Small factories that rebuild heavy rubber-faced rollers still move them with two people or a chain hoist. Backs suffer, and a hanging load swings into the machines. They need a floor-standing pneumatic load-handling manipulator arm. With it one operator picks up a roller, guides it by hand as if it were nearly weightless, and sets it down upright.

Each roller is a stiff double cone with a ribbed face: 212 mm across at the top, 356 mm at 283 mm below that, and 268 mm at the foot, 568 mm long. It stands on its foot and is taken from above. The rooms are damp and dusty, with air lines but no mains at the work places, so nothing may be electric. The roof carries no load; the floor is concrete.

The load must stay held if the air fails or a hose bursts, and must not be released while it hangs. EN 14238 applies.

Factories order direct from the maker, a steel fabrication and machine shop that builds 120 a year to order. It has one fitting bay, and little money for tooling that a changed order would scrap. The build cost should stay under €9,000.

| Need | Target or limit |
|---|---|
| Payload, without the gripping tool | 160 kg |
| Reach from the column's axis | at least 2.4 m, all the way round |
| Height of the roller's foot | floor to 1.0 m |
| Lifting speed, loaded | at least 0.4 m/s |
| Hand force to raise or lower | at most 150 N |
| Parked, resists a sideways push at the handles | 80 N |
| Grip on damp, dusty rubber | 1.5 times the load |
| Life | 800,000 lifts |
| Floor plate; overall height | 900 mm square; 4.0 m |
| Mass | at most 800 kg |
| Supply | dry air, 0.6 to 0.7 MPa, G1/2 |

---

**1. What the load does to the machine**

I allow 68 kg for the tool, 98 kg for elbow head and forearm, and 77 kg for the arms. At a reach of 2.74 m the overturning moment is 9.81 × (228 × 2.74 + 98 × 1.9 + 77 × 0.6) ≈ 8,400 N m. It turns with the arm, so everything that does not turn sees it reverse.

A free-standing base loses. To balance 228 kg at 2.4 m on a 900 mm plate, it needs 228 × 1.95 / 0.45 ≈ 990 kg over the axis, more than the whole mass limit. So a 780 mm square, 25 mm plate is held by eight M20 anchors. The three on the lifting side pull with about 8,400 / (3 × 0.73) ≈ 3,800 N each; the buyer has still to tell the floor's thickness and strength.

**2. Lifting without swing or tilt**

- A rope balancer on a jib swings, which is the present complaint.
- A carriage on a mast does not. But with rollers 0.5 m apart it presses on them with 228 × 9.81 × 2.4 / 0.5 ≈ 10.7 kN at each end. At 1% rolling resistance that drags about 215 N, over the 150 N allowed.
- A parallelogram on ball bearings keeps the tool upright with little drag. I choose it.

Its members are 1,250 mm long and 250 mm apart. They swing from +28° to −42°, which gives 1,420 mm of lift. A vertical elbow axis follows 340 mm further on, then a 1,150 mm forearm.

Both members are 150 × 100 × 5 box tube. With the forearm turned sideways, load and tool twist them with 228 × 9.81 × 1.15 ≈ 2,570 N m. One tube alone would see 2,570,000 / (2 × 145 × 95 × 5) ≈ 19 MPa.

**3. One pressure for every height**

The cylinders pull down on a 310 mm tail in line with the upper arm. Load and cylinder levers then shrink together as the arm tilts, and one pressure nearly balances every height. The lever ratio runs from 0.246 to 0.256.

The effective load at the elbow is (160 + 166 + 38) × 9.81 ≈ 3,570 N, so the cylinders need 3,570 / 0.246 ≈ 14,500 N. Two 140 mm bores with 25 mm rods give 17,900 N at 0.6 MPa. One cylinder beside the tail would need a 196 mm bore for the same pull and would twist the arm with 14,500 × 0.11 ≈ 1,600 N m. A pair, 110 mm either side, cancels that.

A rod with nuts and polyurethane buffers ends the travel both ways.

**4. Pivots in welded forks**

Each member turns on 40 mm C45 pins in pairs of sealed double-row bearings. A welded fork is never exact, so an arm goes in with 3 mm to spare and shims fill the gaps. The lower head pin hangs in bars that screws can shift, which brings the elbow plumb.

**5. Column and endless slew**

The column is 170 × 10 tube in S355. Its section modulus is 190,000 mm³, so away from the air inlet's hole it bends at 44 MPa. A 5 mm wall would see 81 MPa and cut weld life about sixfold, since life falls with the cube of stress.

The head turns on two taper roller bearings, 254 mm between middles, on a 42CrMo4 spindle. At its shoulder the spindle sees about 8,400,000 / 71,100 = 118 MPa, reversed; hence the alloy steel and the ground fillet. Air passes up through the spindle and a rotary union, so the arm can circle without end.

**6. A forearm that drops to the tool**

The forearm is a 100 mm square box of 5 mm plate that bends down 45°. It is weakest at the hose hole, 150 mm from the elbow's axis: 228 × 9.81 × 1.0 / 41,000 mm³ ≈ 55 MPa. Buffers stop the elbow at 145° either way.

**7. Holding a cone that widens downwards**

Suction cups leak on ribs. Two flat jaws let a round body swing about the line between them. Three jaws centre it.

A 125 mm cylinder pulls a crosshead, whose links spread the tops of three levers. At 0.5 MPa each shoe presses with about 7,000 N. The roller's side slopes 14°, which works against the grip. At a friction of 0.42 the three hold 3 × 7,000 × (0.42 × 0.97 − 0.25) ≈ 3,300 N, against 1,570 N of load.

**8. Parking against a push**

One caliper with a 63 mm cylinder holds 2 × 0.4 × 1,820 N × 0.135 m ≈ 197 N m. The handles can stand 3.42 m from the column, where one caliper resists only 57 N. A second one with a tandem cylinder raises the slew to about 580 N m, or 170 N. The elbow has one caliper, the tool swivel a ring brake, and a caliper on the head grips a sector on the upper arm to park the lift.

**9. Air that is meant to fail safe**

- The lift needs about 215 l/min of compressed air at full speed. In a 12 mm bore that flows at 32 m/s; an 8 mm bore would give 71 m/s. So the main hose is 16 × 12.
- Blocking valves and flow fuses sit in the lift cylinders' ports, and a check valve sits in the grip cylinder's. They are meant to hold the load when a hose is lost, which a test must show, also with a leak too small to shut the fuses.
- Release needs both hands, and lift pressure below what the empty tool hangs on. The work must therefore be standing.

**10. Making 120 a year**

Cast heads and elbows would save welding, but their patterns would be scrapped by a changed order. The cost limit therefore decides for weldments of cut plate, sawn tube and turned bar. One flange serves twice and one caliper four times.

- Plate: gussets, lugs, discs and levers are flat outlines; only brackets, enclosures and forearm strips are formed.
- Turned: housings, hubs, spindles and pivot pins. Bearing seats in weldments are finished after welding.
- Milled: jaw lugs, shoes, calipers and clamps.
- Aluminium 6061: lift cylinder barrels, caps and pistons, pivot sleeves, seat ring, tool brake piston and jaw shoes.
- Bought: bearings, seals, unions, valves, the grip cylinder, the calipers' cylinders, buffers, rod ends.
- Hoses: a seven-tube bundle runs inside the upper arm, down the hollow elbow spindle and through the forearm to the tool.

**Assembly**

1. Weld, finish the bores, paint.
2. Anchor the column; bolt on the neck with its spindle and disc.
3. Lower the head over the spindle; fit spacer, upper bearing, nut, union, cover and slew calipers.
4. Shim and pin the arms, then the elbow head.
5. Hang the lift cylinders and limit rod; fit the cabinet.
6. Raise the forearm into the elbow; bolt on the tool.
7. Draw the hoses, test for leaks, set both balance pressures, level the elbow under load.

**Service**

Lower the arm, lock the venting shut-off, drain the reservoir, and bleed the blocking, grip check and brake valves by hand. The calipers' linings, the pads and, behind their covers, the valves can then be reached. The tool brake's lining needs the swivel taken apart.

**Check against the brief**

- Payload 160 kg: met; 14,500 N needed of 17,900 N.
- Reach 2.4 m all round: met, 2.57 m with the roller on the floor and 2.74 m with the arm level.
- Roller's foot from floor to 1.0 m: met, floor to 1.21 m.
- Speed 0.4 m/s: 0.47 m/s by calculation; to be tested.
- Hand force 150 N: missed at full speed, with about 70 N from the lever ratio, 50 N from seals and 0.01 MPa × 29,800 mm² × 0.25 ≈ 75 N from air losses behind the relay. Wider hoses and valves there must cut the last; even without it, only 30 N is left for the check cylinder named below; to be tested with it fitted.
- Sideways push 80 N: about 105 N by calculation at the weakest joint, the elbow, at a friction of 0.4; to be tested.
- Grip 1.5 times: 2.1 by calculation; to be tested on damp rubber.
- Life 800,000 lifts: the column's welds are estimated at 1 million with every lift at full reach, but only away from the air inlet. The inlet boss's weld, spindles, arms and forearm must be calculated before release; to be tested.
- Floor plate: met, 780 mm. Height: met, about 3.64 m over the hoses.
- Mass 800 kg: estimated at 610 to 700 kg; to be weighed.
- Air supply, nothing electric: met, all runs on air from one G1/2 inlet, and the lift needs 14,500 / 29,800 ≈ 0.49 MPa of 0.6.
- Damp and dust: the arms' pivot bearings are sealed, the rod ends and the jaws' bushes are not, and most steel is painted or zinc-plated; rust, wear and brake friction are to be tested.
- Load held on lost air or a burst hose, no release while hanging: to be tested.
- EN 14238: missed, because an arm that loses its load can strike the operator, as told below; the rest is to be assessed.
- Cost €9,000: not costed; parts and labour must be priced before release. Plate weldments, shared pieces and catalogue valves serve it.
- 120 a year from one fitting bay: not shown; the fitting hours have to be worked out.

One risk I do not accept: if the whole load is lost, the arm may rise an estimated 0.55 m before the air under the pistons catches it, and strike the operator. Before any manipulator goes to a customer, it needs an oil-filled check cylinder between head and upper arm that locks as soon as the arm outruns its lifting speed, keeps the hand force within 150 N and has stopped the freed arm in a test that drops the full load. The model does not have this cylinder. Its place, its stroke and the lugs that carry it have still to be worked out. At the tail it may drag with 30 / 0.25 = 120 N at most, must lock just above 0.47 × 0.25 ≈ 0.12 m/s, and must then hold 160 × 9.81 / 0.246 ≈ 6,400 N besides the force that stops the moving arm.

Trade-offs I accept:

- The load regulator is set for one kind of roller at a time.
- The shoes open only a few millimetres, so the gripper suits one size of roller.

design.py (build123d, millimetres) builds the pieces and their assembly, and ends with product, the parts list, where each made piece names the folder of its shop programs. Its other words: bodies: what moves as one, the first standing still; joins: how the copies of a body hold; joints: a tree, each at 0 in the pose drawn; stops: copies that meet at the end of a range; loops: pins that close a linkage; cables: drawn only; order: each copy with the way it comes from, and how far; show: about six seconds of the product at work; stands: false if it is held, hung or bolted down; mounted: what a wall, door or bench holds; carries: the load of its use; yearly: how many are made in a year; spec: the ratings, loads, sizes and flows of such a product; drives: what moves each axis; tools: tool points with their payload; tolerances: datums, sizes and fits that matter, by piece. Part 1 of 5:

FILE: design.py
"""Pneumatic load-handling manipulator for 160 kg: column, slewing head, parallelogram, elbow, gooseneck and three-jaw gripper."""

from functools import cache
from math import asin, atan2, cos, degrees, dist, hypot, pi, radians, sin, tan

from build123d import *


# ---------------------------------------------------------------- axes and pose
SLEW, LIFT, ELBOW_TURN, TOOL_TURN = -41, 28, 93, -90
LIFT_LOWEST, ELBOW_SWING = -42, 145  # from level and from straight
PIVOT_Z, PIVOT_GAP = 2960, 250  # upper pivot above the floor, lower pivot below it
ARM, TAIL, NOSE, FORE = 1250, 310, 340, 1150
PAYLOAD_KG, AIR_MPA = 160, 0.6

CLEAR = {5: 5.5, 6: 6.6, 8: 9, 10: 11, 12: 13.5, 16: 17.5}  # clearance holes, ISO 273
PITCH = {5: 0.8, 6: 1, 8: 1.25, 10: 1.5, 12: 1.75, 16: 2, 20: 2.5}
G18, G38, G12 = (9.73, 0.907), (16.66, 1.337), (20.96, 1.814)  # pipe threads, ISO 228: diameter, pitch
MAIN_TUBE, MAIN_BORE, PUSH_IN_DEPTH = 16, 12, 24  # the hose from the inlet to the lift cylinders
WELD_FIT = 0.3  # a cut hole is so much larger than the tube that is welded into it
EDGE = 0.5  # lead-in on turned edges

# ---------------------------------------------------------------- column; levels are above the floor
BASE, BASE_T, ANCHOR_GRID, ANCHOR_HOLE = 780, 25, 340, 24
COLUMN_D, COLUMN_WALL, COLUMN_TOP = 170, 10, 1700
INLET_Z, INLET_TURN, REGULATOR_L = 1450, 115, 110  # G1/2 air inlet, with the shut-off and filter regulator on it
INLET_HOLE, INLET_BOSS_L, INLET_PROUD, CONNECTOR = 45, 22, 12, (15, 18, 30)  # its welded boss; CONNECTOR: head, thread, all that goes in
GUSSET_T, GUSSET_H, GUSSET_REACH, GUSSET_RELIEF = 12, 400, 400, (95, 140)
FLANGE_D, FLANGE_T, FLANGE_PCD, FLANGE_BOLTS, PILOT_D = 300, 25, 250, 6, 140
NECK_D, NECK_BORE, NECK_FOOT, NECK_SHOULDER, NECK_TOP, NECK_SPIGOT = 160, 90, 1717, 1915, 1948, 124
SPINDLE_D, SPINDLE_FOOT, SPINDLE_TOP, SPINDLE_FILLET = 100, 1838, 2332, 1.9
SLEW_CORNER = 2  # corner radius of a 32018 cone, ISO 355; it clears the spindle's fillet
ELBOW_FILLET, TOOL_FILLET = 1.4, 0.9  # ground into the other two spindles' shoulders, just under their bearings' corner radii
SPINDLE_BORE, UNION_THREAD, UNION_DEPTH = 25, 27, 22  # M27 x 2 takes the rotary unions
NECK_PRESS, SHANK_PRESS, BRAKE_PRESS, SEAT_FIT = 0.09, 0.08, 0.06, 0.03  # interference of the two large spindles, the tool's brake and the bearing seats
JOURNAL_PLAY = 0.03  # both cones slide on their spindle, so nothing is pressed through the rollers; the nut clamps them on a spacer
CONE_SETBACK = 0.5  # a cone's front lies so far behind its cup's back
HONING = 0.15  # stock a side in bores that are honed after welding

# Taper roller bearings, ISO 355: bore, outside, width in all, inner ring, outer ring
SLEW_BEARING, ELBOW_BEARING, TOOL_BEARING = (90, 140, 32, 32, 24), (60, 95, 23, 23, 17.5), (40, 68, 19, 19, 14.5)
SLEW_NUT, ELBOW_NUT, TOOL_NUT = (90, 120, 16), (60, 80, 11), (40, 58, 9)  # shaft nuts KM18, KM12, KM8
# Tab washers MB18, MB12, MB8, DIN 5406: thickness, and the width and depth of the spindle's keyway
SLEW_LOCK, ELBOW_LOCK, TOOL_LOCK = (1.75, 10, 4), (1.5, 8, 3), (1.25, 6, 3)
SLEW_SEAL, ELBOW_SEAL, TOOL_SEAL = (100, 140, 13), (70, 95, 10), (50, 68, 8)
SLEW_LOWER, SLEW_UPPER = 2058, 2280  # the housing's two shoulders

# ---------------------------------------------------------------- brakes; x is the radius, z = 0 the middle of the disc
DISC_D, DISC_T, PEG_R, PEG_HOLES, PEG_D, PEG_CORE, PEG_H = 300, 8, 110, 12, 30, 24, 20
SLEW_DISC_PCD, SLEW_DISC_SCREWS, ELBOW_DISC_PCD, ELBOW_DISC_SCREWS, DISC_THREAD = 143, 12, 108, 12, 16
BRAKE_R, CALIPER_X, CALIPER_W, CALIPER_Z, THROAT, CALIPER_THREAD = 135, (90, 180), 80, (-26.5, 23.5), 153, 17
LINING_D, LINING_T, FIXED_GAP, BRAKE_GAP = 28, 4, 2.5, 3  # the gaps take up where welding and shimming leave a disc
BRACKET_Z, BRACKET_T, BRACKET_ROOT = 31, 20, 75
GUIDE_D, GUIDE_HOLE, CUSHION_D, CUSHION_T = 10, 10.5, 54, 10  # a caliper floats on four sleeves, against a foam ring
BRAKE_BORE, BRAKE_SIDE, BRAKE_L, BRAKE_GRID, BRAKE_ROD_OUT = 63, 75, 59, 56.5, 8  # ISO 21287 hole grid
REAR_BRAKE_TURN, BRAKE_STAGE = 140, 50  # the slew's second caliper, behind the housing, has a tandem cylinder, so much longer
SECTOR_Y, SECTOR_ARC = 109, (137, 237)  # lift brake

# ---------------------------------------------------------------- head; x runs along the arm
HOUSING_WALL, DECK_Z, DECK_T, DECK_R, DECK_TAIL = 20, 1950, 20, 115, 330
FORK_Z, FORK_T, FORK_L, FORK_W, FORK_HOLE = 2405, 20, 190, 344, 142
FORK_TOP = FORK_Z + FORK_T
CHEEK_L, CHEEK_T, CHEEK_Y, CHEEK_TOP, CHEEK_GUSSET_X = 150, 20, 140, 3050, 40
WEB_T, WEB_H, COVER_T, COVER_SCREW_Y, FORK_HOSE = 8, 190, 4, 84, (64, 84)
LUG_T, LUG_Y, RIB_T = 15, 45, 20
BAR_W, BAR_T, BAR_FOOT, BAR_TOP, BAR_HOLE, BAR_HOLES = 45, 20, 2620, 2995, 8, (2835, 2984)
BLOCK, BLOCK_X, BLOCK_Z, BLOCK_GRID = (25, 60, 25), 42.5, 2645, 38  # levelling blocks

# ---------------------------------------------------------------- parallelogram
ARM_W, ARM_H, ARM_WALL, ARM_R, ARM_SETBACK = 150, 100, 5, 10, 25
ARM_HOLE, ARM_HOLE_IN, ARM_HOLE_OUT, VENT = 50, 230, 1110, 5  # the hose bundle's way in and out, and a vent for welding
HUB_D, HEAD_HUB_L, ELBOW_HUB_L = 100, 270, 166
CIRCLIP_T, CIRCLIP_GROOVE, CIRCLIP_SLOT = 2.5, 83.5, 2.65  # DIN 472 for an 80 bore
PIN_D, PIN_PLAY, SPIGOT_D = 40, 0.02, 25
END_WASHER, PIN_SHORT = (36, 6), 1.5  # a pin ends short of what it carries, so that its washer clamps
PIVOT_BEARING = (40, 80, 30.2)  # 3208-2RS
BEARING_SUNK = 8  # a bearing lies so far inside its hub
BEARING_DEPTH = BEARING_SUNK + PIVOT_BEARING[2]
SPACER_D, SPACER_BORE, SPACER_RIM, SPACER_T = 50, 41, 79, 11.5  # sleeves and spacers are centred by their rims in the hub's bore
SHIM_T, SHIM_TAB = 1.5, (54, 16)  # a welded fork holds +-2: an arm goes in with 3 to spare, and shims fill what is left
COPE_R, END_THREAD = HUB_D / 2 + 0.1, 32  # END_THREAD: depth of the M12 in the ends of pins and rods

# ---------------------------------------------------------------- lift cylinders; levels are above the foot pin
FOOT_X, FOOT_Z, CYLINDER_Y = -270, 2035, 110
LIFT_BORE, BARREL_D, BARREL_Z, BARREL_L, TIE_ROD_L = 140, 150, 70, 520, 580
CAP_T, CAP_SPIGOT, CAP_D, TIE_GRID, PORT_X, GLAND_D, GLAND_H = 15, 10, 200, 118, 48, 50, 17
ROD_D, ROD_THREAD, ROD_FOOT, ROD_L = 25, 24, 190, 534
PISTON_H, PISTON_RECESS, PISTON_CUP, CAP_RING, BAND = 34, 10, (125, 10), (134, 3), (137, 8)
ROD_RING, ROD_GROOVE_D, ROD_GROOVE = (21.5, 2), 21.8, (3.5, 6.2)  # an O-ring seals the rod in the piston
BIG_END = dict(bore=25, thread=24, ball_w=31, eye_w=22, eye=60, ball=42.86, reach=94)  # ISO 12240-4
SMALL_END = dict(bore=20, thread=20, ball_w=25, eye_w=18, eye=50, ball=34.92, reach=77)

# ---------------------------------------------------------------- travel limit rod
LIMIT_ARM, LIMIT_Y, TRUNNION_X, TRUNNION_Z = 238, -120, 198, 2372
# The rod takes 14 kN at the top with full pressure, 21 kN at the bottom with the load on and no air, and 40 kN if the load is lost near the top.
# At 40 kN the 7 mm fillets on both sides of its two lugs see 105 MPa, and the lugs 190 at most.
TRUNNION_LUG_BACK, TRUNNION_LUG_DEPTH, TRUNNION_EYE = -60, 80, 24  # where the outer lug ends under the fork; the inner one's depth on the housing
TRUNNION, BUFFER, BUFFER_WASHER_T, DOG = (50, 56, 40), (50, 25), 6, (15, 10)  # DOG: the points of the two screws that the trunnion rocks on
LIMIT_ROD_D, LIMIT_ROD_L, LIMIT_PITCH, LIMIT_THREADS, LIMIT_ENGAGED, LIMIT_BUSH_D = 20, 555, 1.5, (115, 90), 30, 23  # threads: at the foot, at the top
BOSS_D, BOSS_NOSE, BOSS_HOLE, BOSS_PROUD, EYE_SCREW = 60, (28, 3), 40, 5, (60, 22)  # the boss passes both walls of the arm; EYE_SCREW: shoulder, thread

# ---------------------------------------------------------------- elbow and forearm; levels are from the elbow's upper pivot
SIDE_T, SIDE_Y, SIDE_R, SIDE_FRONT = 10, 88, 55, 425
SHELF_T, SHELF_BACK, SHELF_LEVELS = 8, 150, (-145, -28)
KNUCKLE_D, KNUCKLE_FOOT, KNUCKLE_TOP, ELBOW_LOWER, ELBOW_UPPER = 120, -177, -8, -139, -48
TIE_W, TIE_T, TIE_SCREWS = 60, 15, (-75, -175)
BUMPER, BUMPER_R, BUMPER_Z, BUMPER_STUD = (50, 40), 235, -245, 20  # two buffers end the elbow's swing, so far out on the forearm
BUMPER_SHEET, BUMPER_LEVELS = 8, (-272, -110)
SHANK_D, SHANK_FLANGE, SHANK_BORE, SHANK_TOP = 70, (85, 6), 30, -11  # elbow spindle
FORE_TOP, FORE_H, FORE_INSIDE, FORE_T, ROOT_X = -212, 100, 90, 5, (-75, 55)
FORE_MID, TIP_Z, KNEE_R, KNEE_ANGLE = FORE_TOP - FORE_H / 2, -545, 180, 45
LOOP_X, LOOP_HOLE = 150, 44  # where the hoses enter the forearm
KNEE_X = FORE - (FORE_MID - TIP_Z) / tan(radians(KNEE_ANGLE))
TOP_STRIP_SHORT, BOTTOM_STRIP_SHORT = 12, 75  # where the strips end before the tip
STUB_D, STUB_WALL, STUB_TOP, STUB_FOOT, TIP_PIN_D, TIP_PIN_WALL, COLLAR_Z, UNION_SCREW_Z = 76.1, 5, -520, -769, 30, 4, -590, -715
WRIST_D, WRIST_T, WRIST_PCD, WRIST_Z = 140, 20, 116, -765

# ---------------------------------------------------------------- tool; x points to the operator
SWIVEL_D, SWIVEL_FOOT, SWIVEL_FOOT_D, SWIVEL_FOOT_T, SWIVEL_FLANGE, TOOL_UPPER, TOOL_LOWER = 100, -897, 130, 8, 24, -796, -862
NIPPLE_Z, NIPPLE_TURN, SPANNER_HOLE = -850, -40, 7
DROP_D, DROP_WALL, DROP_HOLE, DROP_TOP, DROP_SOCKET, TOOL_SPINDLE_TOP = 50, 5, 25, -960, 30, -765
# The swivel's lower flange is its brake: a ring piston presses a lining up against the housing
TOOL_BRAKE_BORE, TOOL_BRAKE_FLOOR, TOOL_PISTON_H, TOOL_BRAKE_GAP, TOOL_LINING = 116, 12, 12, 1, (84, 114)
TOOL_BRAKE_SEAT, TOOL_COLLAR, TOOL_PORT_R, TOOL_PORT_TURN, DOWEL, DOWEL_R = 52, (60, 6), 46, 100, (8, 14), 41
TOOL_CORD, TOOL_GLAND, TOOL_GROOVE = 3, 2.6, (5, 9.15)  # its two O-rings: cord, depth of the groove from the face that they seal on, levels
SHELF_BRACKETS, BRACKET_SHEET, BOX_SCREW_DROP, BOX_SCREW_Y = (-1000, -1160), 6, 32, 25
TOOL_DISC_D, TOP_DISC_Z, TOP_DISC_T, GRIP_L, LOW_DISC_T = 270, -1330, 12, 210, 15
LOW_DISC_Z = TOP_DISC_Z - GRIP_L - LOW_DISC_T
GRIP_BORE, GRIP_ROD_D, GRIP_GRID, GRIP_SIDE, GRIP_COLLAR, GRIP_OPEN, GRIP_CLOSE = 125, 32, 110, 136, 60, 20, 30  # ISO 15552
FRONT_X, FRONT_T, FRONT_W, FRONT_SCREW_Y = 100, 12, 150, 45
STEM_Z, STEM_D, STEM_WALL, STEM_GRID, STEM_FLANGE_D, STEM_PLATE_T = -1400, 32, 3, (60, 40), 96, 10
JAWS, JAW_TURN, POST_R, POST_D, POST_THREAD, SUNK_HEAD = 3, 30, 98, 20, 26, 22.4
JAW_PLATE_Z, JAW_PLATE_T, JAW_PLATE_R, SEAT_T = -1755, 25, 120, 12
CROSS_PIN, TOP_PIN, FULCRUM, SHOE_PIN = (52, -1690), (181, -1571), (164, -1808), (163, -1869)  # radius, level
LUG_TIE, LEVER_HUB, LEVER_EYE = (104, -1706), 27, 16  # the screw that ties each lug's two ears; the lever's radii at its fulcrum and its top
LEVER_HOLLOW = (-40, -31, -21)  # from the fulcrum; it clears the rocking shoe
LUG_W, LUG_FOOT, LUG_SOLE, LUG_HEEL, LUG_EYE = 39.8, 48, 12, 8, 16  # the ears stand on one sole, whose heel ends under the plate
HORN_REACH, HORN_W = 138, 16  # two horns of the jaw plate flank each lug
CONTACT_X, CONTACT_D, CONTACT_H, CONTACT_TIP = 42, 8, 42, (4, 8.5)  # the valve in each shoe that feels the work; its free tip stands proud of the pad
CONTACT_SHUTS, CONTACT_STROKE = 1, 4  # the tip's travel: it shuts before the pad meets the work, and the rest is overtravel
LEVER_T, LINK_T, LINK_W, LINK_GAP, LINK_PIN, BUSH_D, CROSSHEAD_H = 12, 6, 30, 0.4, 12, 14, 25
SHOE, SHOE_FLOOR, SHOE_PIN_H, PAD_T, FOOT_R, FOOT_REACH = (100, 40.5, 40), 8.2, 24.2, 6, 14, 20  # the lever's foot limits the shoe's rocking
WORK = ((106, JAW_PLATE_Z - SEAT_T), (178, -2050), (134, -2335))  # the workpiece's top, belly and foot: radius, level
SEAM_TURN = -8

HANDLE_X, HANDLE_LEAN, HANDLE_D, HANDLE_WALL, HANDLE_Y, HANDLE_L, HANDLE_R, GRIP_D = 521, 17, 25, 3, 190, 460, 50, 33
CLAMP, CLAMP_Y, CLAMP_GRID = (56, 20, 20), 24, 40
RAIL_Y, RAIL_W, RAIL_EYE, RAIL_T, RAIL_L, BUTTONS = 120, 40, 52, 6, 470, (-110, -200, -290, -380)
BUTTON_BOX, BUTTON_THREAD = (55, 80), 22

# ---------------------------------------------------------------- enclosures; z runs out from the back wall
SHEET, SHEET_R, COVER_LIP, COVER_GAP = 1.5, 1.5, 22, 0.25
CABINET, CABINET_AT = (350, 460, 158), (-25, 215, 2180)
TOOL_BOX, TOOL_BOX_AT = (300, 240, 165), (75, 0, -1103)
CABINET_BRACKET_X, CABINET_SCREWS = -25, [(x, y) for x in (30, 110) for y in (-130, 130)]
TANK_D, TANK_X, TANK_Y, TANK_Z, TANK_BANDS, TANK_GRID = 100, 30, 150, (2020, 2390), (2070, 2335), 50
PANEL, PANEL_T, PANEL_GRID, STANDOFF_H = (290, 330), 3, (270, 310), 12
VALVE_H, NIPPLE_H, BRAKE_ENTRY = 40, 10, (45, 100)
GLAND_PLACES, GLAND_THREADS = ((-127, 80), (-65, 80), (-25, 115), (130, 130)), (25, 20, 20, 20)  # in the tool box's floor: x, z
# Hose holes in the cabinet's back: x, y, hose
ENTRIES = {"supply": (-135, -195, MAIN_TUBE), "tank": (-55, -176, 10), "slew brake": (155, -110, 8), "bundle": (85, 195, 16),
           "near lift": (138, 195, MAIN_TUBE), "far lift": (112, 195, MAIN_TUBE), "lift brake": (160, 100, 8), "go": (160, 150, 8)}
# Valves: place, width and height, ports on the front (x, y, and the hose if it is the main one)
CABINET_VALVES = {
    "Brake check valve": ((-105, -105), (60, 36), ((-18, 0), (18, 0))),
    "Supply valve": ((32, 140), (60, 36), ((-20, 0), (20, 0))),
    "Check valve": ((0, -135), (90, 40), ((-28, 0, MAIN_TUBE), (28, 0, MAIN_TUBE), (0, 0))),
    "Distributor": ((118, -30), (36, 170), ((0, -65, MAIN_TUBE), *[(0, y) for y in (-42, -21, 0, 21, 67)], (0, 44, MAIN_TUBE))),
    "Empty regulator": ((20, -55), (56, 56), ((17, -17), (-17, -17))),
    "Load regulator": ((20, 55), (56, 56), ((17, -17), (-17, -17))),
    "Selector valve": ((-48, -65), (44, 66), ((10, -22), (10, 22), (-10, -11), (-10, 11), (10, 0))),  # empty, load, set, outlet, reset
    "Relay valve": ((-80, 15), (90, 64), ((30, 17, MAIN_TUBE), (-28, -17, MAIN_TUBE), (30, -17), (0, -17, MAIN_TUBE))),
    "Lowering valve": ((-70, 115), (110, 70), ((-38, -18, MAIN_TUBE), (-10, -18, MAIN_TUBE), (14, 20, MAIN_TUBE), (40, 6, MAIN_TUBE), (-30, 20), (42, -18))),
    "Back-pressure valve": ((-45, 63), (56, 26), ((-18, 0),)),
    "Shuttle valve": ((74, -45), (36, 80), ((0, -30), (0, -10), (0, 10), (0, 30))),  # two outlets, two inlets
    "Pilot guard": ((74, 28), (36, 60), ((0, -20), (0, 0), (0, 20))),  # senses, inlet, outlet
    "Brake valve": ((95, 95), (44, 66), ((-10, 20), (10, 20), (10, -20), (-10, -20), (0, 0))),
}
BOX_VALVES = {
    "Tool distributor": ((120, -72), (50, 66), ((-13, -22), (-13, 0), (-13, 22), (13, 11))),
    "Grip regulator": ((64, 22), (56, 56), ((17, -17), (-17, -17))),
    "Grip valve": ((-72, 68), (50, 80), ((13, 0), (-13, -11), (-13, 11), (13, 26), (13, -26))),
    "Grip block": ((120, 78), (50, 66), ((-12, -20), (12, -20), (0, 20))),
    "Release block": ((120, 4), (50, 66), ((-12, 20), (12, 20), (-12, -5), (12, -5), (0, -22))),
    "Sensor valve": ((-62, -12), (50, 66), ((13, -22), (-13, 0), (13, 22), (13, 0), (-13, 22), (-13, -22))),
}
# Valves inside a side wall: place (y, z), width and height, ports, screws
SMALL_VALVE = ((36, 44), ((-9, -12), (-9, 12), (9, 0)), ((-6.5, 6.5), (6.5, -6.5)))
CABINET_WALL = {"Start timer": ((-43, 90), (60, 50), ((0, 14), (-18, -10), (18, -10), (-20, 14)), ((-20, 0), (20, 0)))}
BOX_WALL = {"Release timer": ((20, 112), *SMALL_VALVE), "Unload valve": ((-58, 92), *SMALL_VALVE)}
FUSE_H, BANJO_H, SET_DOWN = 30, 26, (24, 45, (22, 34))  # valves on the cylinders' ports; SET_DOWN: diameter, height, levels of its ports

BOTTOM, TOP = (Align.CENTER, Align.CENTER, Align.MIN), (Align.CENTER, Align.CENTER, Align.MAX)
UP, DOWN, AHEAD, BACK, LEFT, RIGHT = (0, 0, 1), (0, 0, -1), (1, 0, 0), (-1, 0, 0), (0, 1, 0), (0, -1, 0)
CUT = dict(align=BOTTOM, mode=Mode.SUBTRACT)
SINK = dict(align=TOP, mode=Mode.SUBTRACT)


# ================================================================ sketches
def polar(radius, angle):
    return radius * cos(radians(angle)), radius * sin(radians(angle))


def square(side, other=None):
    """The corners of a hole grid."""
    return [(x * side / 2, y * (other or side) / 2) for x in (-1, 1) for y in (-1, 1)]


def outline(*corners):
    """A polygon; a corner (x, y, r) is rounded."""
    with BuildSketch() as sketch:
        Polygon(*[corner[:2] for corner in corners], align=None)
        for x, y, radius in (corner for corner in corners if len(corner) == 3):
            fillet(sketch.vertices().sort_by_distance((x, y, 0))[0], radius)
    return sketch.sketch


def wrapped(*circles):
    """The line drawn taut, anticlockwise, round circles (x, y, r): r = 0 is a corner, a negative r a hollow."""
    runs = []
    for (x0, y0, r0), (x1, y1, r1) in zip(circles, circles[1:] + circles[:1]):
        normal = degrees(atan2(y1 - y0, x1 - x0) + asin((r0 - r1) / hypot(x1 - x0, y1 - y0))) - 90
        runs.append((Vector(x0, y0) + Vector(polar(r0, normal)), Vector(x1, y1) + Vector(polar(r1, normal))))
    with BuildSketch() as sketch:
        with BuildLine():
            for (start, end), (after, _) in zip(runs, runs[1:] + runs[:1]):
                Line(start, end)
                if (after - end).length > 1e-6:
                    TangentArc(end, after, tangent=end - start)
        make_face()
    return sketch.sketch


def half_section(foot, outside, inside=None, edge=EDGE):
    """Half of a turned piece, from z = 0. Steps are (diameter, level at which it ends), counted like foot.
    Every edge that can be seen from an end has a lead-in."""
    def flank(steps, way):
        points, start = [], 0
        for k, (d, level) in enumerate(steps):
            end = level - foot
            below, above = [way * (d - s[0]) for s in steps[:k]], [way * (d - s[0]) for s in steps[k + 1:]]
            for z, into, others, near in ((start, edge, below, below[-1:]), (end, -edge, above, above[:1])):
                broken = d and edge and all(o > 0.05 for o in others) and all(n > 3 * edge for n in near)
                corner = [(d / 2 - way * edge, z), (d / 2, z + into)] if broken else [(d / 2, z)]
                points += corner if z == start else corner[::-1]
            start = end
        return points
    with BuildSketch(Plane.XZ) as sketch:
        Polygon(*flank(outside, 1), *flank(inside or [(0, outside[-1][1])], -1)[::-1], align=None)
    return sketch.sketch


def annulus(outer, inner):
    with BuildSketch() as sketch:
        Circle(outer / 2)
        Circle(inner / 2, mode=Mode.SUBTRACT)
    return sketch.sketch


def hexagon(flats, z=0):
    with BuildSketch(Plane.XY.offset(z)) as sketch:
        RegularPolygon(flats / 2, 6, major_radius=False)
    return sketch.sketch


def cranked(start, knee, end, angle, radius, depth):
    """A band of one depth about a line along x that turns down by angle at knee, and ends `end` further on."""
    half, slope = depth / 2, Vector(polar(1, -angle))
    across, mitre = Vector(polar(half, 90 - angle)), half * tan(radians(angle / 2))
    tip = Vector(knee, 0) + slope * end
    return outline((start, -half), (knee - mitre, -half, radius - half), tuple(tip - across)[:2],
                   tuple(tip + across)[:2], (knee + mitre, half, radius + half), (start, half))


def angle_section(back, reach, height, thickness):
    """A strip that lies on z = 0 and is bent up at its end, with an inner radius of one thickness."""
    return Plane.XZ * outline((back, 0), (reach, 0, 2 * thickness), (reach, height), (reach - thickness, height),
                              (reach - thickness, thickness, thickness), (back, thickness))


# ================================================================ column and neck
ANCHORS = [(x * ANCHOR_GRID, y * ANCHOR_GRID) for x in (-1, 0, 1) for y in (-1, 0, 1) if x or y]


def make_base_plate():
    with BuildPart() as plate:
        with BuildSketch():
            RectangleRounded(BASE, BASE, 20)
            Circle(40, mode=Mode.SUBTRACT)  # drains the column
            with Locations(ANCHORS):
                Circle(ANCHOR_HOLE / 2, mode=Mode.SUBTRACT)
        extrude(amount=BASE_T)
    return plate.part


def make_column():
    with BuildPart() as tube:
        extrude(annulus(COLUMN_D, COLUMN_D - 2 * COLUMN_WALL), COLUMN_TOP - BASE_T)
        with Locations(Location((COLUMN_D / 2, 0, INLET_Z - BASE_T), (0, 90, 0))):
            Cylinder(INLET_HOLE / 2, 2 * COLUMN_WALL, **SINK)
    return tube.part


def make_inlet_boss():
    """The hose is drawn out through it and pushed into the connector, which is then screwed home."""
    with BuildPart() as boss:
        revolve(half_section(0, [(INLET_HOLE - WELD_FIT, INLET_BOSS_L)], [(UNION_THREAD, INLET_BOSS_L)]), Axis.Z)
    return boss.part


@cache
def make_gusset():
    root = COLUMN_D / 2
    with BuildPart() as gusset:
        with BuildSketch():
            with BuildLine():
                edge = Polyline((root + 25, GUSSET_H), (root, GUSSET_H), (root, GUSSET_RELIEF[1]),
                                (root + GUSSET_RELIEF[0], 0), (GUSSET_REACH, 0), (GUSSET_REACH, 12))
                SagittaArc(edge @ 1, edge @ 0, 30)
            make_face()
        extrude(amount=GUSSET_T, dir=UP)
    return gusset.part


@cache
def make_column_flange():
    with BuildPart() as flange:
        extrude(annulus(FLANGE_D, PILOT_D + WELD_FIT), FLANGE_T)
        with PolarLocations(FLANGE_PCD / 2, FLANGE_BOLTS):
            Cylinder(CLEAR[16] / 2, FLANGE_T, **CUT)
    return flange.part


def make_neck():
    outside = [(PILOT_D, COLUMN_TOP + 2 * FLANGE_T), (NECK_D, NECK_SHOULDER), (NECK_SPIGOT, NECK_TOP)]
    with BuildPart() as neck:
        revolve(half_section(NECK_FOOT, outside, [(NECK_BORE, SPINDLE_FOOT), (SPINDLE_D, NECK_TOP)], 1), Axis.Z)
        with Locations((0, 0, NECK_SHOULDER - NECK_FOOT)), PolarLocations(SLEW_DISC_PCD / 2, SLEW_DISC_SCREWS, 30):
            Cylinder(6 / 2, DISC_THREAD, **SINK)
    return neck.part


def journal_steps(bearing, upper, top, relief, pitch):
    """One ground journal takes both cones; the relief for the nut's thread lies under the upper one."""
    bore, nut = bearing[0], upper + bearing[2]
    return [(bore - JOURNAL_PLAY, nut - relief), (bore - 1.5 * pitch, nut), (bore, top)]


def shoulder_root(spindle, z):
    """The inside corner of the shoulder at that level."""
    return spindle.edges().filter_by(GeomType.CIRCLE).filter_by(lambda e: abs(e.arc_center.Z - z) < 0.01).sort_by(SortBy.RADIUS)[0]


def keyway_length(top, upper, bearing, lock):
    return top - upper - bearing[2] + lock[1]


def keyway(bore, top, length, lock):
    """The slot for a tab washer's inner tab, on the +x side of a spindle's top."""
    _, width, depth = lock
    with BuildPart() as slot:
        with BuildSketch(Plane.YZ.offset(bore / 2 - depth)), Locations((0, top)):
            SlotOverall(2 * length, width, rotation=90)
        extrude(amount=2 * depth)
    return slot.part


def bearing_spacer(bearing, outside, lower, upper):
    """Between two cones. It is faced to the length measured on them, so that the nut, drawn tight, leaves no play"""
    length = upper - lower + 2 * CONE_SETBACK
    with BuildPart() as spacer:
        revolve(half_section(0, [(outside, length)], [(bearing[0] + 0.5, length)]), Axis.Z)
    return spacer.part


def make_slew_bearing_spacer():
    return bearing_spacer(SLEW_BEARING, SPINDLE_D, SLEW_LOWER, SLEW_UPPER)


SLEW_KEYWAY = keyway_length(SPINDLE_TOP, SLEW_UPPER, SLEW_BEARING, SLEW_LOCK)


def make_slew_spindle():
    width = SLEW_BEARING[2]
    outside = [(SPINDLE_D + NECK_PRESS, NECK_TOP), (SPINDLE_D, SLEW_LOWER - width), *journal_steps(SLEW_BEARING, SLEW_UPPER, SPINDLE_TOP, 5, 2)]
    with BuildPart() as spindle:
        revolve(half_section(SPINDLE_FOOT, outside, [(SPINDLE_BORE, SPINDLE_TOP - UNION_DEPTH), (UNION_THREAD, SPINDLE_TOP)], 1), Axis.Z)
        fillet(shoulder_root(spindle, SLEW_LOWER - width - SPINDLE_FOOT), SPINDLE_FILLET)
        add(keyway(SLEW_BEARING[0], SPINDLE_TOP - SPINDLE_FOOT, SLEW_KEYWAY, SLEW_LOCK), mode=Mode.SUBTRACT)
    return spindle.part


# ================================================================ brakes
BRAKE_HOLES = [(BRAKE_R + x, y) for x, y in square(BRAKE_GRID)]
BRAKE_FACE = BRACKET_Z + BRACKET_T  # where the brake cylinder stands
PLUNGER_Z = DISC_T / 2 + BRAKE_GAP + LINING_T
JAW_Z = -DISC_T / 2 - FIXED_GAP - LINING_T


def brake_disc(bore, pcd, screws):
    with BuildPart() as disc:
        extrude(annulus(DISC_D, bore), DISC_T)
        with PolarLocations(pcd / 2, screws, 30):
            Cylinder(CLEAR[6] / 2, DISC_T, **CUT)
        with PolarLocations(PEG_R, PEG_HOLES):
            Cylinder(CLEAR[12] / 2, DISC_T, **CUT)
    return disc.part


def make_slew_disc():
    return brake_disc(NECK_SPIGOT + WELD_FIT, SLEW_DISC_PCD, SLEW_DISC_SCREWS)


def make_elbow_disc():
    return brake_disc(ELBOW_BEARING[1] - 10, ELBOW_DISC_PCD, ELBOW_DISC_SCREWS)


def make_brake_sector():
    with BuildPart() as sector:
        with BuildSketch():
            add(annulus(DISC_D, HUB_D + WELD_FIT))
            Polygon((0, 0), *[polar(DISC_D, a) for a in (SECTOR_ARC[0], sum(SECTOR_ARC) / 2, SECTOR_ARC[1])], align=None, mode=Mode.INTERSECT)
        extrude(amount=DISC_T)
    return sector.part


@cache
def make_caliper():
    (inner, outer), (low, high), roof = CALIPER_X, CALIPER_Z, PLUNGER_Z + 1
    side = outline((inner, low), (outer, low), (outer, high), (inner, high), (inner, roof), (THROAT, roof), (THROAT, JAW_Z), (inner, JAW_Z))
    with BuildPart() as caliper:
        extrude(Plane.XZ * side, CALIPER_W / 2, both=True)
        with Locations((BRAKE_R, 0, high)):
            Cylinder(LINING_D / 2, high - roof, **SINK)
        with Locations([(x, y, high) for x, y in BRAKE_HOLES]):
            Cylinder(6 / 2, CALIPER_THREAD, **SINK)
    return caliper.part


@cache
def make_guide_sleeve():
    with BuildPart() as guide:
        extrude(annulus(GUIDE_D, CLEAR[6]), BRAKE_FACE - CALIPER_Z[1])
        chamfer(guide.edges().filter_by(GeomType.CIRCLE).group_by(SortBy.RADIUS)[-1], EDGE)
    return guide.part


@cache
def make_caliper_cushion():
    # Fitted, it is squeezed by a quarter; it is drawn at its free thickness, centred in its gap
    with BuildPart() as cushion:
        extrude(annulus(CUSHION_D, LINING_D + 4), CUSHION_T)
    return cushion.part


def make_stop_peg():
    with BuildPart() as peg:
        revolve(half_section(0, [(PEG_CORE, PEG_H)], [(12, PEG_H)]), Axis.Z)
    return peg.part


@cache
def make_brake_plunger():
    length = BRAKE_FACE - BRAKE_ROD_OUT - PLUNGER_Z
    with BuildPart() as plunger:
        revolve(half_section(0, [(LINING_D - 0.1, length), (7.6, length + 2.5), (10, length + 12)]), Axis.Z)
    return plunger.part


@cache
def make_brake_bracket():
    with BuildPart() as bracket:
        half = CALIPER_W / 2
        extrude(outline((BRACKET_ROOT, -half), (CALIPER_X[1], -half, 6), (CALIPER_X[1], half, 6), (BRACKET_ROOT, half)), BRACKET_T)
        with Locations((BRAKE_R, 0)):
            Cylinder(LINING_D / 2 + 1, BRACKET_T, **CUT)
        with Locations(BRAKE_HOLES):
            Cylinder(GUIDE_HOLE / 2, BRACKET_T, **CUT)
    return bracket.part


# ================================================================ head
def make_slew_housing():
    seat = SLEW_BEARING[1] - SEAT_FIT
    inside = [(FORK_HOLE, SLEW_LOWER - 50), (seat, SLEW_LOWER), (COLUMN_D - 2 * HOUSING_WALL, SLEW_UPPER), (seat, SLEW_UPPER + 25), (FORK_HOLE, FORK_Z)]
    with BuildPart() as housing:
        revolve(half_section(DECK_Z, [(COLUMN_D, FORK_Z)], inside), Axis.Z)
    return housing.part


def make_deck():
    nose, tail, calipers = CALIPER_W / 2 + 4, LUG_Y + LUG_T + 12, [Rot(0, 0, turn) for turn in (0, REAR_BRAKE_TURN)]
    with BuildPart() as deck:
        with BuildSketch():
            add(wrapped((15 - DECK_TAIL, 15 - tail, 15), (0, 0, DECK_R), (15 - DECK_TAIL, tail - 15, 15)))
            with Locations(calipers):
                add(wrapped((0, 0, DECK_R), (CALIPER_X[1] - 10, 10 - nose, 10), (CALIPER_X[1] - 10, nose - 10, 10)))
                with Locations((BRAKE_R, 0)):
                    Circle(LINING_D / 2 + 1, mode=Mode.SUBTRACT)
            Circle((COLUMN_D + WELD_FIT) / 2, mode=Mode.SUBTRACT)
        extrude(amount=DECK_T, dir=UP)
        with Locations(calipers), Locations(BRAKE_HOLES):
            Cylinder(GUIDE_HOLE / 2, DECK_T, **CUT)
    return deck.part


def make_deck_rib():
    root, end = -COLUMN_D / 2, FOOT_X - 30
    with BuildPart() as rib:
        extrude(outline((end, 0), (root - 15, 0), (root, 15), (root, 110), (root - 20, 110), (FOOT_X + 60, 30, 100), (end, 20)), RIB_T, dir=UP)
    return rib.part


@cache
def make_foot_lug():
    foot = DECK_Z + DECK_T - FOOT_Z
    with BuildPart() as lug:
        extrude(wrapped((-45, foot, 0), (90, foot, 0), (90, foot + 15, 0), (0, 0, 38)), LUG_T, dir=UP)
        Cylinder((PIN_D + WELD_FIT) / 2, LUG_T, **CUT)
    return lug.part


CYLINDER_PIN_END = CYLINDER_Y + BIG_END["ball_w"] / 2 - PIN_SHORT


@cache
def make_cylinder_pin():
    shoulder, end = CYLINDER_Y - BIG_END["ball_w"] / 2, CYLINDER_PIN_END
    with BuildPart() as pin:
        revolve(half_section(0, [(SPIGOT_D - PIN_PLAY, end - shoulder), (PIN_D, end + shoulder), (SPIGOT_D - PIN_PLAY, 2 * end)],
                             [(12, END_THREAD), (0, 2 * end - END_THREAD), (12, 2 * end)]), Axis.Z)
    return pin.part


def make_fork_plate():
    with BuildPart() as plate:
        with BuildSketch():
            RectangleRounded(FORK_L, FORK_W, 8)
            Circle(FORK_HOLE / 2, mode=Mode.SUBTRACT)
            with Locations(FORK_HOSE):
                Circle(MAIN_TUBE / 2 + 4, mode=Mode.SUBTRACT)
        extrude(amount=FORK_T)
        with Locations((0, COVER_SCREW_Y, FORK_T), (0, -COVER_SCREW_Y, FORK_T)):
            Cylinder(6 / 2, 13, **SINK)
    return plate.part


def pin_holes(plate):
    """The mouths of a side plate's pin holes, on the face that the pins enter."""
    return plate.edges().group_by(Axis.Z)[-1].filter_by(GeomType.CIRCLE).filter_by(lambda e: abs(2 * e.radius - PIN_D) < 0.01)


@cache
def make_cheek():
    half, foot, top = CHEEK_L / 2, FORK_TOP - PIVOT_Z, CHEEK_TOP - PIVOT_Z
    with BuildPart() as cheek:
        with BuildSketch():
            add(outline((-half, foot), (half, foot), (half, 48, 15), (0, top + 8, 50), (-half, 48, 15)))
            Circle(PIN_D / 2, mode=Mode.SUBTRACT)
            with Locations((0, -PIVOT_GAP)):
                SlotOverall(PIN_D + 13, PIN_D + 1, mode=Mode.SUBTRACT)  # the lower pin shifts here to level the elbow
        extrude(amount=CHEEK_T, dir=UP)
        with Locations((0, BLOCK_Z - PIVOT_Z)), Locations(square(2 * BLOCK_X, BLOCK_GRID)):
            Cylinder(8 / 2, CHEEK_T, **CUT)
        chamfer(pin_holes(cheek), 1)
    return cheek.part


def make_fork_web():
    half = CHEEK_Y + CHEEK_T / 2
    with BuildPart() as web:
        with BuildSketch():
            add(outline((-half, 0), (half, 0), (half, WEB_H), (-35, WEB_H), (-75, WEB_H - 70, 25), (-115, WEB_H), (-half, WEB_H)))
            RectangleRounded(170, 50, 10, mode=Mode.SUBTRACT)  # clears the spindle cover
            with Locations((-30, 90), (60, 90)):
                Circle(7, mode=Mode.SUBTRACT)
        extrude(amount=WEB_T, dir=UP)
    return web.part


@cache
def make_cheek_gusset():
    with BuildPart() as gusset:
        extrude(outline((10, 0), (42, 0), (42, 8), (8, 65), (0, 65), (0, 10)), WEB_T, dir=UP)
    return gusset.part


UNION_NOSE, UNION_NOSE_H, UNION_FLATS = 36, 26, 30


def make_spindle_cover():
    with BuildPart() as cover:
        with BuildSketch():
            add(wrapped((0, -COVER_SCREW_Y, 10), (0, 0, FORK_HOLE / 2 + 3), (0, COVER_SCREW_Y, 10), (0, 0, FORK_HOLE / 2 + 3)))
            with Locations((0, COVER_SCREW_Y), (0, -COVER_SCREW_Y)):
                Circle(CLEAR[6] / 2, mode=Mode.SUBTRACT)
            with BuildSketch(mode=Mode.SUBTRACT):  # the flats turn the union's body with the head
                Circle(UNION_NOSE / 2 + 0.2)
                Rectangle(UNION_FLATS + 0.4, 2 * UNION_NOSE, mode=Mode.INTERSECT)
        extrude(amount=COVER_T, dir=UP)
    return cover.part


@cache
def make_levelling_bar():
    foot, top = BAR_FOOT - PIVOT_Z, BAR_TOP - PIVOT_Z
    with BuildPart() as bar:
        with BuildSketch(), Locations((0, (foot + top) / 2)):
            RectangleRounded(BAR_W, top - foot, 5)
        extrude(amount=BAR_T)
        with Locations((0, 0), (0, -PIVOT_GAP)):
            Cylinder(SPIGOT_D / 2, BAR_T, **CUT)
        with Locations([(0, z - PIVOT_Z) for z in BAR_HOLES]):
            Cylinder(BAR_HOLE / 2, BAR_T, **CUT)
    return bar.part


@cache
def make_levelling_block():
    with BuildPart() as block:
        Box(*BLOCK, align=BOTTOM)
        with GridLocations(0, BLOCK_GRID, 1, 2):
            Cylinder(CLEAR[8] / 2, BLOCK[2], **CUT)
        with Locations((0, 0, BLOCK[2] / 2)):
            Cylinder(12 / 2, BLOCK[0], rotation=(0, 90, 0), mode=Mode.SUBTRACT)
    return block.part


TRUNNION_GAP = TRUNNION[1] / 2 + LINK_GAP  # from the rod to each lug


def trunnion_lug(*tail):
    """It lies under the fork plate and against its front edge. tail: the corners of its rear end, as x on the head and depth under the plate."""
    front, under = FORK_L / 2 - TRUNNION_X, FORK_Z - TRUNNION_Z
    side = wrapped(*[(x - TRUNNION_X, under - depth + r, r) for x, depth, r in tail], (0, 0, TRUNNION_EYE),
                   (front + 12, under + FORK_T, 0), (front, under + FORK_T, 0), (front, under, 0))
    with BuildPart() as lug:
        extrude(side, LUG_T, dir=UP)
        Cylinder(20 / 2, LUG_T, **CUT)
    return lug.part


def make_trunnion_lug():
    """The outer one runs back under the near cheek."""
    return trunnion_lug((TRUNNION_LUG_BACK, 0, 0), (TRUNNION_LUG_BACK, 12, 0), (FORK_L / 2, 65, 150))


def make_inner_trunnion_lug():
    """Its rear edge and the housing's skin make a groove, which is welded full; its corner clears the housing's bead."""
    root = ((COLUMN_D / 2) ** 2 - (LIMIT_Y + TRUNNION_GAP + LUG_T) ** 2) ** 0.5
    return trunnion_lug((root + 18, 0, 0), (root, 10, 0), (root, TRUNNION_LUG_DEPTH, 0))


def make_trunnion():
    with BuildPart() as block:
        Box(*TRUNNION)
        Cylinder(LIMIT_BUSH_D / 2, TRUNNION[2], mode=Mode.SUBTRACT)
        with Locations([Location((0, side * TRUNNION[1] / 2, 0), (-90 * side, 0, 0)) for side in (1, -1)]):
            Cylinder(DOG[0] / 2, DOG[1] + 0.5, **SINK)
    return block.part


BRACKET_FOOT = (COLUMN_D**2 / 4 - CABINET_BRACKET_X**2) ** 0.5  # where the cabinet's bracket meets the housing


def make_cabinet_bracket():
    reach = CABINET_AT[1] - BRACKET_FOOT
    with BuildPart() as bracket:
        extrude(angle_section(0, reach, 128, BRACKET_SHEET), 148, both=True)
        with Locations([Location((reach, y, x), (0, 90, 0)) for x, y in CABINET_SCREWS]):
            Cylinder(6 / 2, BRACKET_SHEET, **SINK)
    return bracket.part


# ================================================================ parallelogram
def arm_tube(holes, diameter):
    with BuildPart() as tube:
        with BuildSketch(Plane.YZ.offset(ARM_SETBACK)):
            RectangleRounded(ARM_W, ARM_H, ARM_R)
            RectangleRounded(ARM_W - 2 * ARM_WALL, ARM_H - 2 * ARM_WALL, ARM_R - ARM_WALL, mode=Mode.SUBTRACT)
        extrude(amount=ARM - 2 * ARM_SETBACK)
        with Locations((0, 0), (ARM, 0)):
            Cylinder(COPE_R, ARM_W, rotation=(90, 0, 0), mode=Mode.SUBTRACT)  # coped to the hubs
        for x, side in holes:
            with Locations((x, 0, side * ARM_H / 2)):
                Cylinder(diameter / 2, ARM_H, mode=Mode.SUBTRACT)
    return tube.part


def make_upper_arm():
    return arm_tube([(ARM_HOLE_IN, -1), (ARM_HOLE_OUT, 1)], ARM_HOLE)


def make_lower_arm():
    with BuildPart() as tube:
        add(arm_tube([(ARM_HOLE_OUT, 1)], VENT))
        with Locations((LIMIT_ARM, 0)):
            Cylinder(BOSS_HOLE / 2, ARM_W, rotation=(90, 0, 0), mode=Mode.SUBTRACT)
    return tube.part


def hub(length):
    """One bore right through. Each bearing stops on a circlip, whose groove has its play behind it: the sleeve alone spaces the bearings."""
    seat, stop = PIVOT_BEARING[1] - SEAT_FIT, BEARING_DEPTH + CIRCLIP_SLOT
    inside = [(seat, BEARING_DEPTH), (CIRCLIP_GROOVE, stop), (seat, length - stop), (CIRCLIP_GROOVE, length - BEARING_DEPTH), (seat, length)]
    with BuildPart() as part:
        revolve(half_section(0, [(HUB_D, length)], inside, 1), Axis.Z)
    return part.part


@cache
def make_head_hub():
    return hub(HEAD_HUB_L)


@cache
def make_elbow_hub():
    return hub(ELBOW_HUB_L)


def sleeve(length, rim):
    """Its ends touch inner rings only; between the levels `rim` it fills the hub's bore."""
    with BuildPart() as part:
        revolve(half_section(0, [(SPACER_D, rim[0]), (SPACER_RIM, rim[1]), (SPACER_D, length)], [(SPACER_BORE, length)]), Axis.Z)
    return part.part


def hub_sleeve(hub_l):
    length, nose = hub_l - 2 * BEARING_DEPTH, 2 * CIRCLIP_T
    return sleeve(length, (nose, length - nose))


@cache
def make_head_sleeve():
    return hub_sleeve(HEAD_HUB_L)


@cache
def make_elbow_sleeve():
    return hub_sleeve(ELBOW_HUB_L)


@cache
def make_pivot_spacer():
    with BuildPart() as spacer:
        revolve(half_section(0, [(SPACER_D, 1), (SPACER_RIM, SPACER_T)], [(SPACER_BORE, SPACER_T)]), Axis.Z)
    return spacer.part


@cache
def make_pivot_shim():
    """It is held in line by its tab while the pin goes in.
    Each is cut from the sheet, 0.5 to 2.5 thick, that a feeler gauge finds for its gap; this is the middle one."""
    with BuildPart() as shim:
        with BuildSketch():
            Circle(SPACER_RIM / 2)
            RectangleRounded(*SHIM_TAB, 4, align=(Align.MAX, Align.CENTER))
            Circle(SPACER_BORE / 2, mode=Mode.SUBTRACT)
        extrude(amount=SHIM_T)
    return shim.part


def pivot_pin(half_width, bar):
    """Shoulders and ends stand a little short, so that the end screws clamp bars, side plates, shims, spacers, inner rings and sleeve together."""
    shoulder, end = half_width - PIN_SHORT, half_width + bar - PIN_SHORT
    outside = [(SPIGOT_D - PIN_PLAY, end - shoulder), (PIN_D - PIN_PLAY, end + shoulder), (SPIGOT_D - PIN_PLAY, 2 * end)]
    with BuildPart() as pin:
        revolve(half_section(0, outside, [(12, END_THREAD), (0, 2 * end - END_THREAD), (12, 2 * end)], 1), Axis.Z)
    return pin.part


@cache
def make_head_pin():
    return pivot_pin(CHEEK_Y + CHEEK_T, BAR_T)


@cache
def make_elbow_pin():
    return pivot_pin(SIDE_Y + SIDE_T, TIE_T)


@cache
def make_end_washer():
    with BuildPart() as washer:
        extrude(annulus(END_WASHER[0], CLEAR[12]), END_WASHER[1])
    return washer.part


@cache
def make_tail_plate():
    with BuildPart() as plate:
        with BuildSketch():
            add(wrapped((-TAIL, 0, 36), (-90, -12, 45), (-22, -50, 0), (-22, 50, 0), (-90, 12, 45)))
            Circle((HUB_D + WELD_FIT) / 2, mode=Mode.SUBTRACT)
            with Locations((-TAIL, 0)):
                Circle((PIN_D + WELD_FIT) / 2, mode=Mode.SUBTRACT)
        extrude(amount=LUG_T, dir=UP)
    return plate.part


WASHER_T = 3
BOSS_SHANK = ARM_W + BOSS_PROUD
BOSS_L = BOSS_SHANK - LIMIT_Y - ARM_W / 2 - SMALL_END["ball_w"] / 2
BOSS_SEAT = EYE_SCREW[0] - SMALL_END["ball_w"]  # the reamed depth that carries the screw's shoulder
BOSS_THREAD = EYE_SCREW[1] + 4 * PITCH[16]

def make_limit_boss():
    outside = [(BOSS_HOLE - WELD_FIT, BOSS_SHANK), (BOSS_D, BOSS_L - BOSS_NOSE[1]), (BOSS_NOSE[0], BOSS_L)]
    inside = [(0, BOSS_L - BOSS_SEAT - BOSS_THREAD), (16, BOSS_L - BOSS_SEAT), (SMALL_END["bore"], BOSS_L)]
    with BuildPart() as boss:
        revolve(half_section(0, outside, inside), Axis.Z)
    return boss.part


def make_limit_rod():
    """Plain where it slides, and threaded M20 x 1.5 at both ends."""
    with BuildPart() as rod:
        revolve(half_section(0, [(LIMIT_ROD_D, LIMIT_ROD_L)]), Axis.Z)
    return rod.part


# ================================================================ lift cylinders
SPIGOT_FIT, PISTON_LAND, ROD_SOCKET, ROD_CLEAR = LIFT_BORE - 0.1, LIFT_BORE - 0.6, ROD_D + 0.1, ROD_D + 0.5
CAP_GROOVE_D, CAP_GROOVE = 135.2, (3, 7)  # both caps seal in the barrel with an O-ring, squeezed 12 to 23%
FOOT_THREAD, FOOT_CAP_H = 45, 53  # the rod end's thread is blind
BAND_Z, CUP_Z = 4, 18  # where the piston's two grooves begin
GLAND_BUSH, ROD_SEAL, ROD_WIPER = (25, 28, 20), (25, 33, 5), (25, 35, 7)  # rod, seat, length
SEAL_GROOVE, LIP_SQUEEZE = (4, 9.5), 0.2  # the rod seal's closed groove; lips and bores are greased, and drag under 100 N a cylinder
GLAND_TOP = CAP_SPIGOT + CAP_T + GLAND_H
GLAND_BUSH_Z = GLAND_TOP - ROD_WIPER[2] - GLAND_BUSH[2]


@cache
def make_barrel():
    with BuildPart() as barrel:
        extrude(annulus(BARREL_D, LIFT_BORE), BARREL_L)
        chamfer(barrel.edges().filter_by(GeomType.CIRCLE).group_by(SortBy.RADIUS)[0], 1)
    return barrel.part


def cylinder_cap(outside, inside, pipe):
    with BuildPart() as cap:
        revolve(half_section(0, outside, inside), Axis.Z)
        Box(BARREL_D, BARREL_D, outside[-1][1], align=BOTTOM, mode=Mode.INTERSECT)
        with Locations(square(TIE_GRID)):
            Cylinder(CLEAR[10] / 2, outside[-1][1], **CUT)
        with Locations((PORT_X, 0)):
            Cylinder(pipe[0] / 2, outside[-1][1], **CUT)
    return cap.part


def cap_spigot(start):
    return [(SPIGOT_FIT, start + CAP_GROOVE[0]), (CAP_GROOVE_D, start + CAP_GROOVE[1]), (SPIGOT_FIT, start + CAP_SPIGOT)]


@cache
def make_foot_cap():
    return cylinder_cap([(CAP_D, CAP_T), *cap_spigot(CAP_T), (GLAND_D, FOOT_CAP_H)], [(ROD_THREAD, FOOT_THREAD), (0, FOOT_CAP_H)], G38)


@cache
def make_gland_cap():
    outside = [*cap_spigot(0), (CAP_D, CAP_SPIGOT + CAP_T), (GLAND_D, GLAND_TOP)]
    inside = [(ROD_CLEAR, SEAL_GROOVE[0]), (ROD_SEAL[1], SEAL_GROOVE[1]), (ROD_CLEAR, GLAND_BUSH_Z),
              (GLAND_BUSH[1], GLAND_BUSH_Z + GLAND_BUSH[2]), (ROD_WIPER[1], GLAND_TOP)]
    with BuildPart() as cap:
        add(cylinder_cap(outside, inside, G12))
        with Locations((0, PORT_X)):
            Cylinder(G18[0] / 2, GLAND_TOP, **CUT)  # for the set-down valve
    return cap.part


@cache
def make_piston():
    outside = [(PISTON_LAND, BAND_Z), (BAND[0], BAND_Z + BAND[1] + 0.2), (PISTON_LAND, CUP_Z), (PISTON_CUP[0], CUP_Z + PISTON_CUP[1] + 1), (PISTON_LAND, PISTON_H)]
    with BuildPart() as piston:
        revolve(half_section(0, outside, [(CLEAR[12], PISTON_H - PISTON_RECESS), (ROD_SOCKET, PISTON_H)]), Axis.Z)
    return piston.part


@cache
def make_piston_rod():
    outside = [(ROD_D, ROD_GROOVE[0]), (ROD_GROOVE_D, ROD_GROOVE[1]), (ROD_D, ROD_L - 62), (ROD_THREAD - 3, ROD_L - 57), (ROD_THREAD, ROD_L)]
    with BuildPart() as rod:
        revolve(half_section(0, outside, [(12, END_THREAD), (0, ROD_L)]), Axis.Z)
    return rod.part


# ================================================================ elbow and gooseneck
@cache
def make_elbow_side():
    low = SHELF_LEVELS[0]
    with BuildPart() as side:
        extrude(wrapped((0, 0, SIDE_R), (0, -PIVOT_GAP, SIDE_R), (SIDE_R + 30, -210, -30), (SHELF_BACK + 20, low - 40, -40),
                        (SIDE_FRONT, low, 0), (SIDE_FRONT - 35, -5, 35)), SIDE_T, dir=UP)
        with Locations((0, 0), (0, -PIVOT_GAP)):
            Cylinder(PIN_D / 2, SIDE_T, **CUT)
        with Locations([(0, z) for z in TIE_SCREWS]):
            Cylinder(10 / 2, SIDE_T, **CUT)
        chamfer(pin_holes(side), 1)
    return side.part


FOLD = 180 - ELBOW_SWING
BUMPER_SEAT = FORE_INSIDE / 2 + FORE_T + BUMPER[1]  # from the middle of the folded forearm


def make_buffer_bracket():
    """Its nose lies on z = 0, against the elbow's wall. Each wing lies parallel to the folded forearm; y = 0 is the buffers' level."""
    bend, sheet, reach = 90 - FOLD, BUMPER_SHEET, NOSE - SHELF_BACK
    nose = Vector((reach * sin(radians(FOLD)) - BUMPER_SEAT) / cos(radians(FOLD)), 0)
    along, inward = Vector(polar(1, bend)), Vector(polar(sheet, bend + 90))
    tip = nose + along * (SIDE_Y - nose.X) / along.X
    seat = nose + along * (BUMPER_R - reach * along.Y - nose.X * along.X)
    half = outline((0, 0), (nose.X, 0, 2 * sheet), tuple(tip)[:2], tuple(tip + inward)[:2], (nose.X - sheet * tan(radians(bend / 2)), sheet, sheet), (0, sheet))
    with BuildPart() as bracket:
        extrude(Plane.XZ.offset(BUMPER_Z - BUMPER_LEVELS[0]) * half, BUMPER_LEVELS[1] - BUMPER_LEVELS[0], dir=LEFT)
        with Locations(Location((seat.X, 0, seat.Y), (0, -bend, 0))):
            Cylinder(10 / 2, sheet, **CUT)
        mirror(about=Plane.YZ)
    return bracket.part


@cache
def make_elbow_shelf():
    with BuildPart() as shelf:
        with BuildSketch():
            with Locations(((SHELF_BACK + SIDE_FRONT) / 2 - NOSE, 0)):
                Rectangle(SIDE_FRONT - SHELF_BACK, 2 * SIDE_Y)
            Circle((KNUCKLE_D + WELD_FIT) / 2, mode=Mode.SUBTRACT)
        extrude(amount=SHELF_T)
    return shelf.part


def make_elbow_wall():
    with BuildPart() as wall:
        Box(SHELF_LEVELS[1] - SHELF_LEVELS[0] - SHELF_T, 2 * SIDE_Y, WEB_T, align=BOTTOM)
    return wall.part


def make_elbow_housing():
    seat, height = ELBOW_BEARING[1] - SEAT_FIT, KNUCKLE_TOP - KNUCKLE_FOOT
    with BuildPart() as housing:
        revolve(half_section(KNUCKLE_FOOT, [(KNUCKLE_D, KNUCKLE_TOP)], [(seat, ELBOW_LOWER), (ELBOW_BEARING[1] - 11, ELBOW_UPPER), (seat, KNUCKLE_TOP)]), Axis.Z)
        with PolarLocations(ELBOW_DISC_PCD / 2, ELBOW_DISC_SCREWS, 30):
            Cylinder(6 / 2, DISC_THREAD, **CUT)
        with Locations((0, 0, height)), PolarLocations(ELBOW_DISC_PCD / 2, 3):
            Cylinder(5 / 2, 11, **SINK)
    return housing.part


def make_elbow_cap():
    with BuildPart() as cap:
        extrude(annulus(KNUCKLE_D + 4, SHANK_BORE), COVER_T)
        with PolarLocations(ELBOW_DISC_PCD / 2, 3):
            Cylinder(CLEAR[5] / 2, COVER_T, **CUT)
    return cap.part


SHANK_FOOT = FORE_TOP - FORE_H - SHANK_FLANGE[1]
ELBOW_KEYWAY = keyway_length(SHANK_TOP, ELBOW_UPPER, ELBOW_BEARING, ELBOW_LOCK)


def make_elbow_spindle():
    outside = [(SHANK_FLANGE[0], FORE_TOP - FORE_H), (SHANK_D + SHANK_PRESS, FORE_TOP), (SHANK_D, ELBOW_LOWER - ELBOW_BEARING[2]),
               *journal_steps(ELBOW_BEARING, ELBOW_UPPER, SHANK_TOP, 5, 2)]
    with BuildPart() as spindle:
        revolve(half_section(SHANK_FOOT, outside, [(SHANK_BORE, SHANK_TOP)], 1), Axis.Z)
        fillet(shoulder_root(spindle, ELBOW_LOWER - ELBOW_BEARING[2] - SHANK_FOOT), ELBOW_FILLET)
        add(keyway(ELBOW_BEARING[0], SHANK_TOP - SHANK_FOOT, ELBOW_KEYWAY, ELBOW_LOCK), mode=Mode.SUBTRACT)
    return spindle.part


def make_elbow_bearing_spacer():
    return bearing_spacer(ELBOW_BEARING, SHANK_D, ELBOW_LOWER, ELBOW_UPPER)


@cache
def make_tie_bar():
    with BuildPart() as bar:
        extrude(wrapped((0, 0, TIE_W / 2), (0, -PIVOT_GAP, TIE_W / 2)), TIE_T, dir=UP)
        with Locations((0, 0), (0, -PIVOT_GAP)):
            Cylinder(SPIGOT_D / 2 + 0.5, TIE_T, **CUT)  # clear of the pins, which the side plates locate
        with Locations([(0, z) for z in TIE_SCREWS]):
            Cylinder(CLEAR[10] / 2, TIE_T, **CUT)
    return bar.part


def make_root_block():
    with BuildPart() as block:
        with Locations((sum(ROOT_X) / 2, 0)):
            Box(ROOT_X[1] - ROOT_X[0], FORE_INSIDE, FORE_H, align=BOTTOM)
        Cylinder(SHANK_D / 2, FORE_H, **CUT)
        chamfer(block.edges().filter_by(GeomType.CIRCLE), 1)
    return block.part


SLOPE_L = (FORE_MID - TIP_Z) / sin(radians(KNEE_ANGLE))


@cache
def make_gooseneck_side():
    with BuildPart() as side:
        with BuildSketch():
            add(cranked(ROOT_X[0], KNEE_X, SLOPE_L, KNEE_ANGLE, KNEE_R, FORE_H))
            with Locations((FORE, TIP_Z - FORE_MID)):
                Circle(FORE_H / 2)
                Circle((TIP_PIN_D + WELD_FIT) / 2, mode=Mode.SUBTRACT)
        extrude(amount=FORE_T, dir=UP)
    return side.part
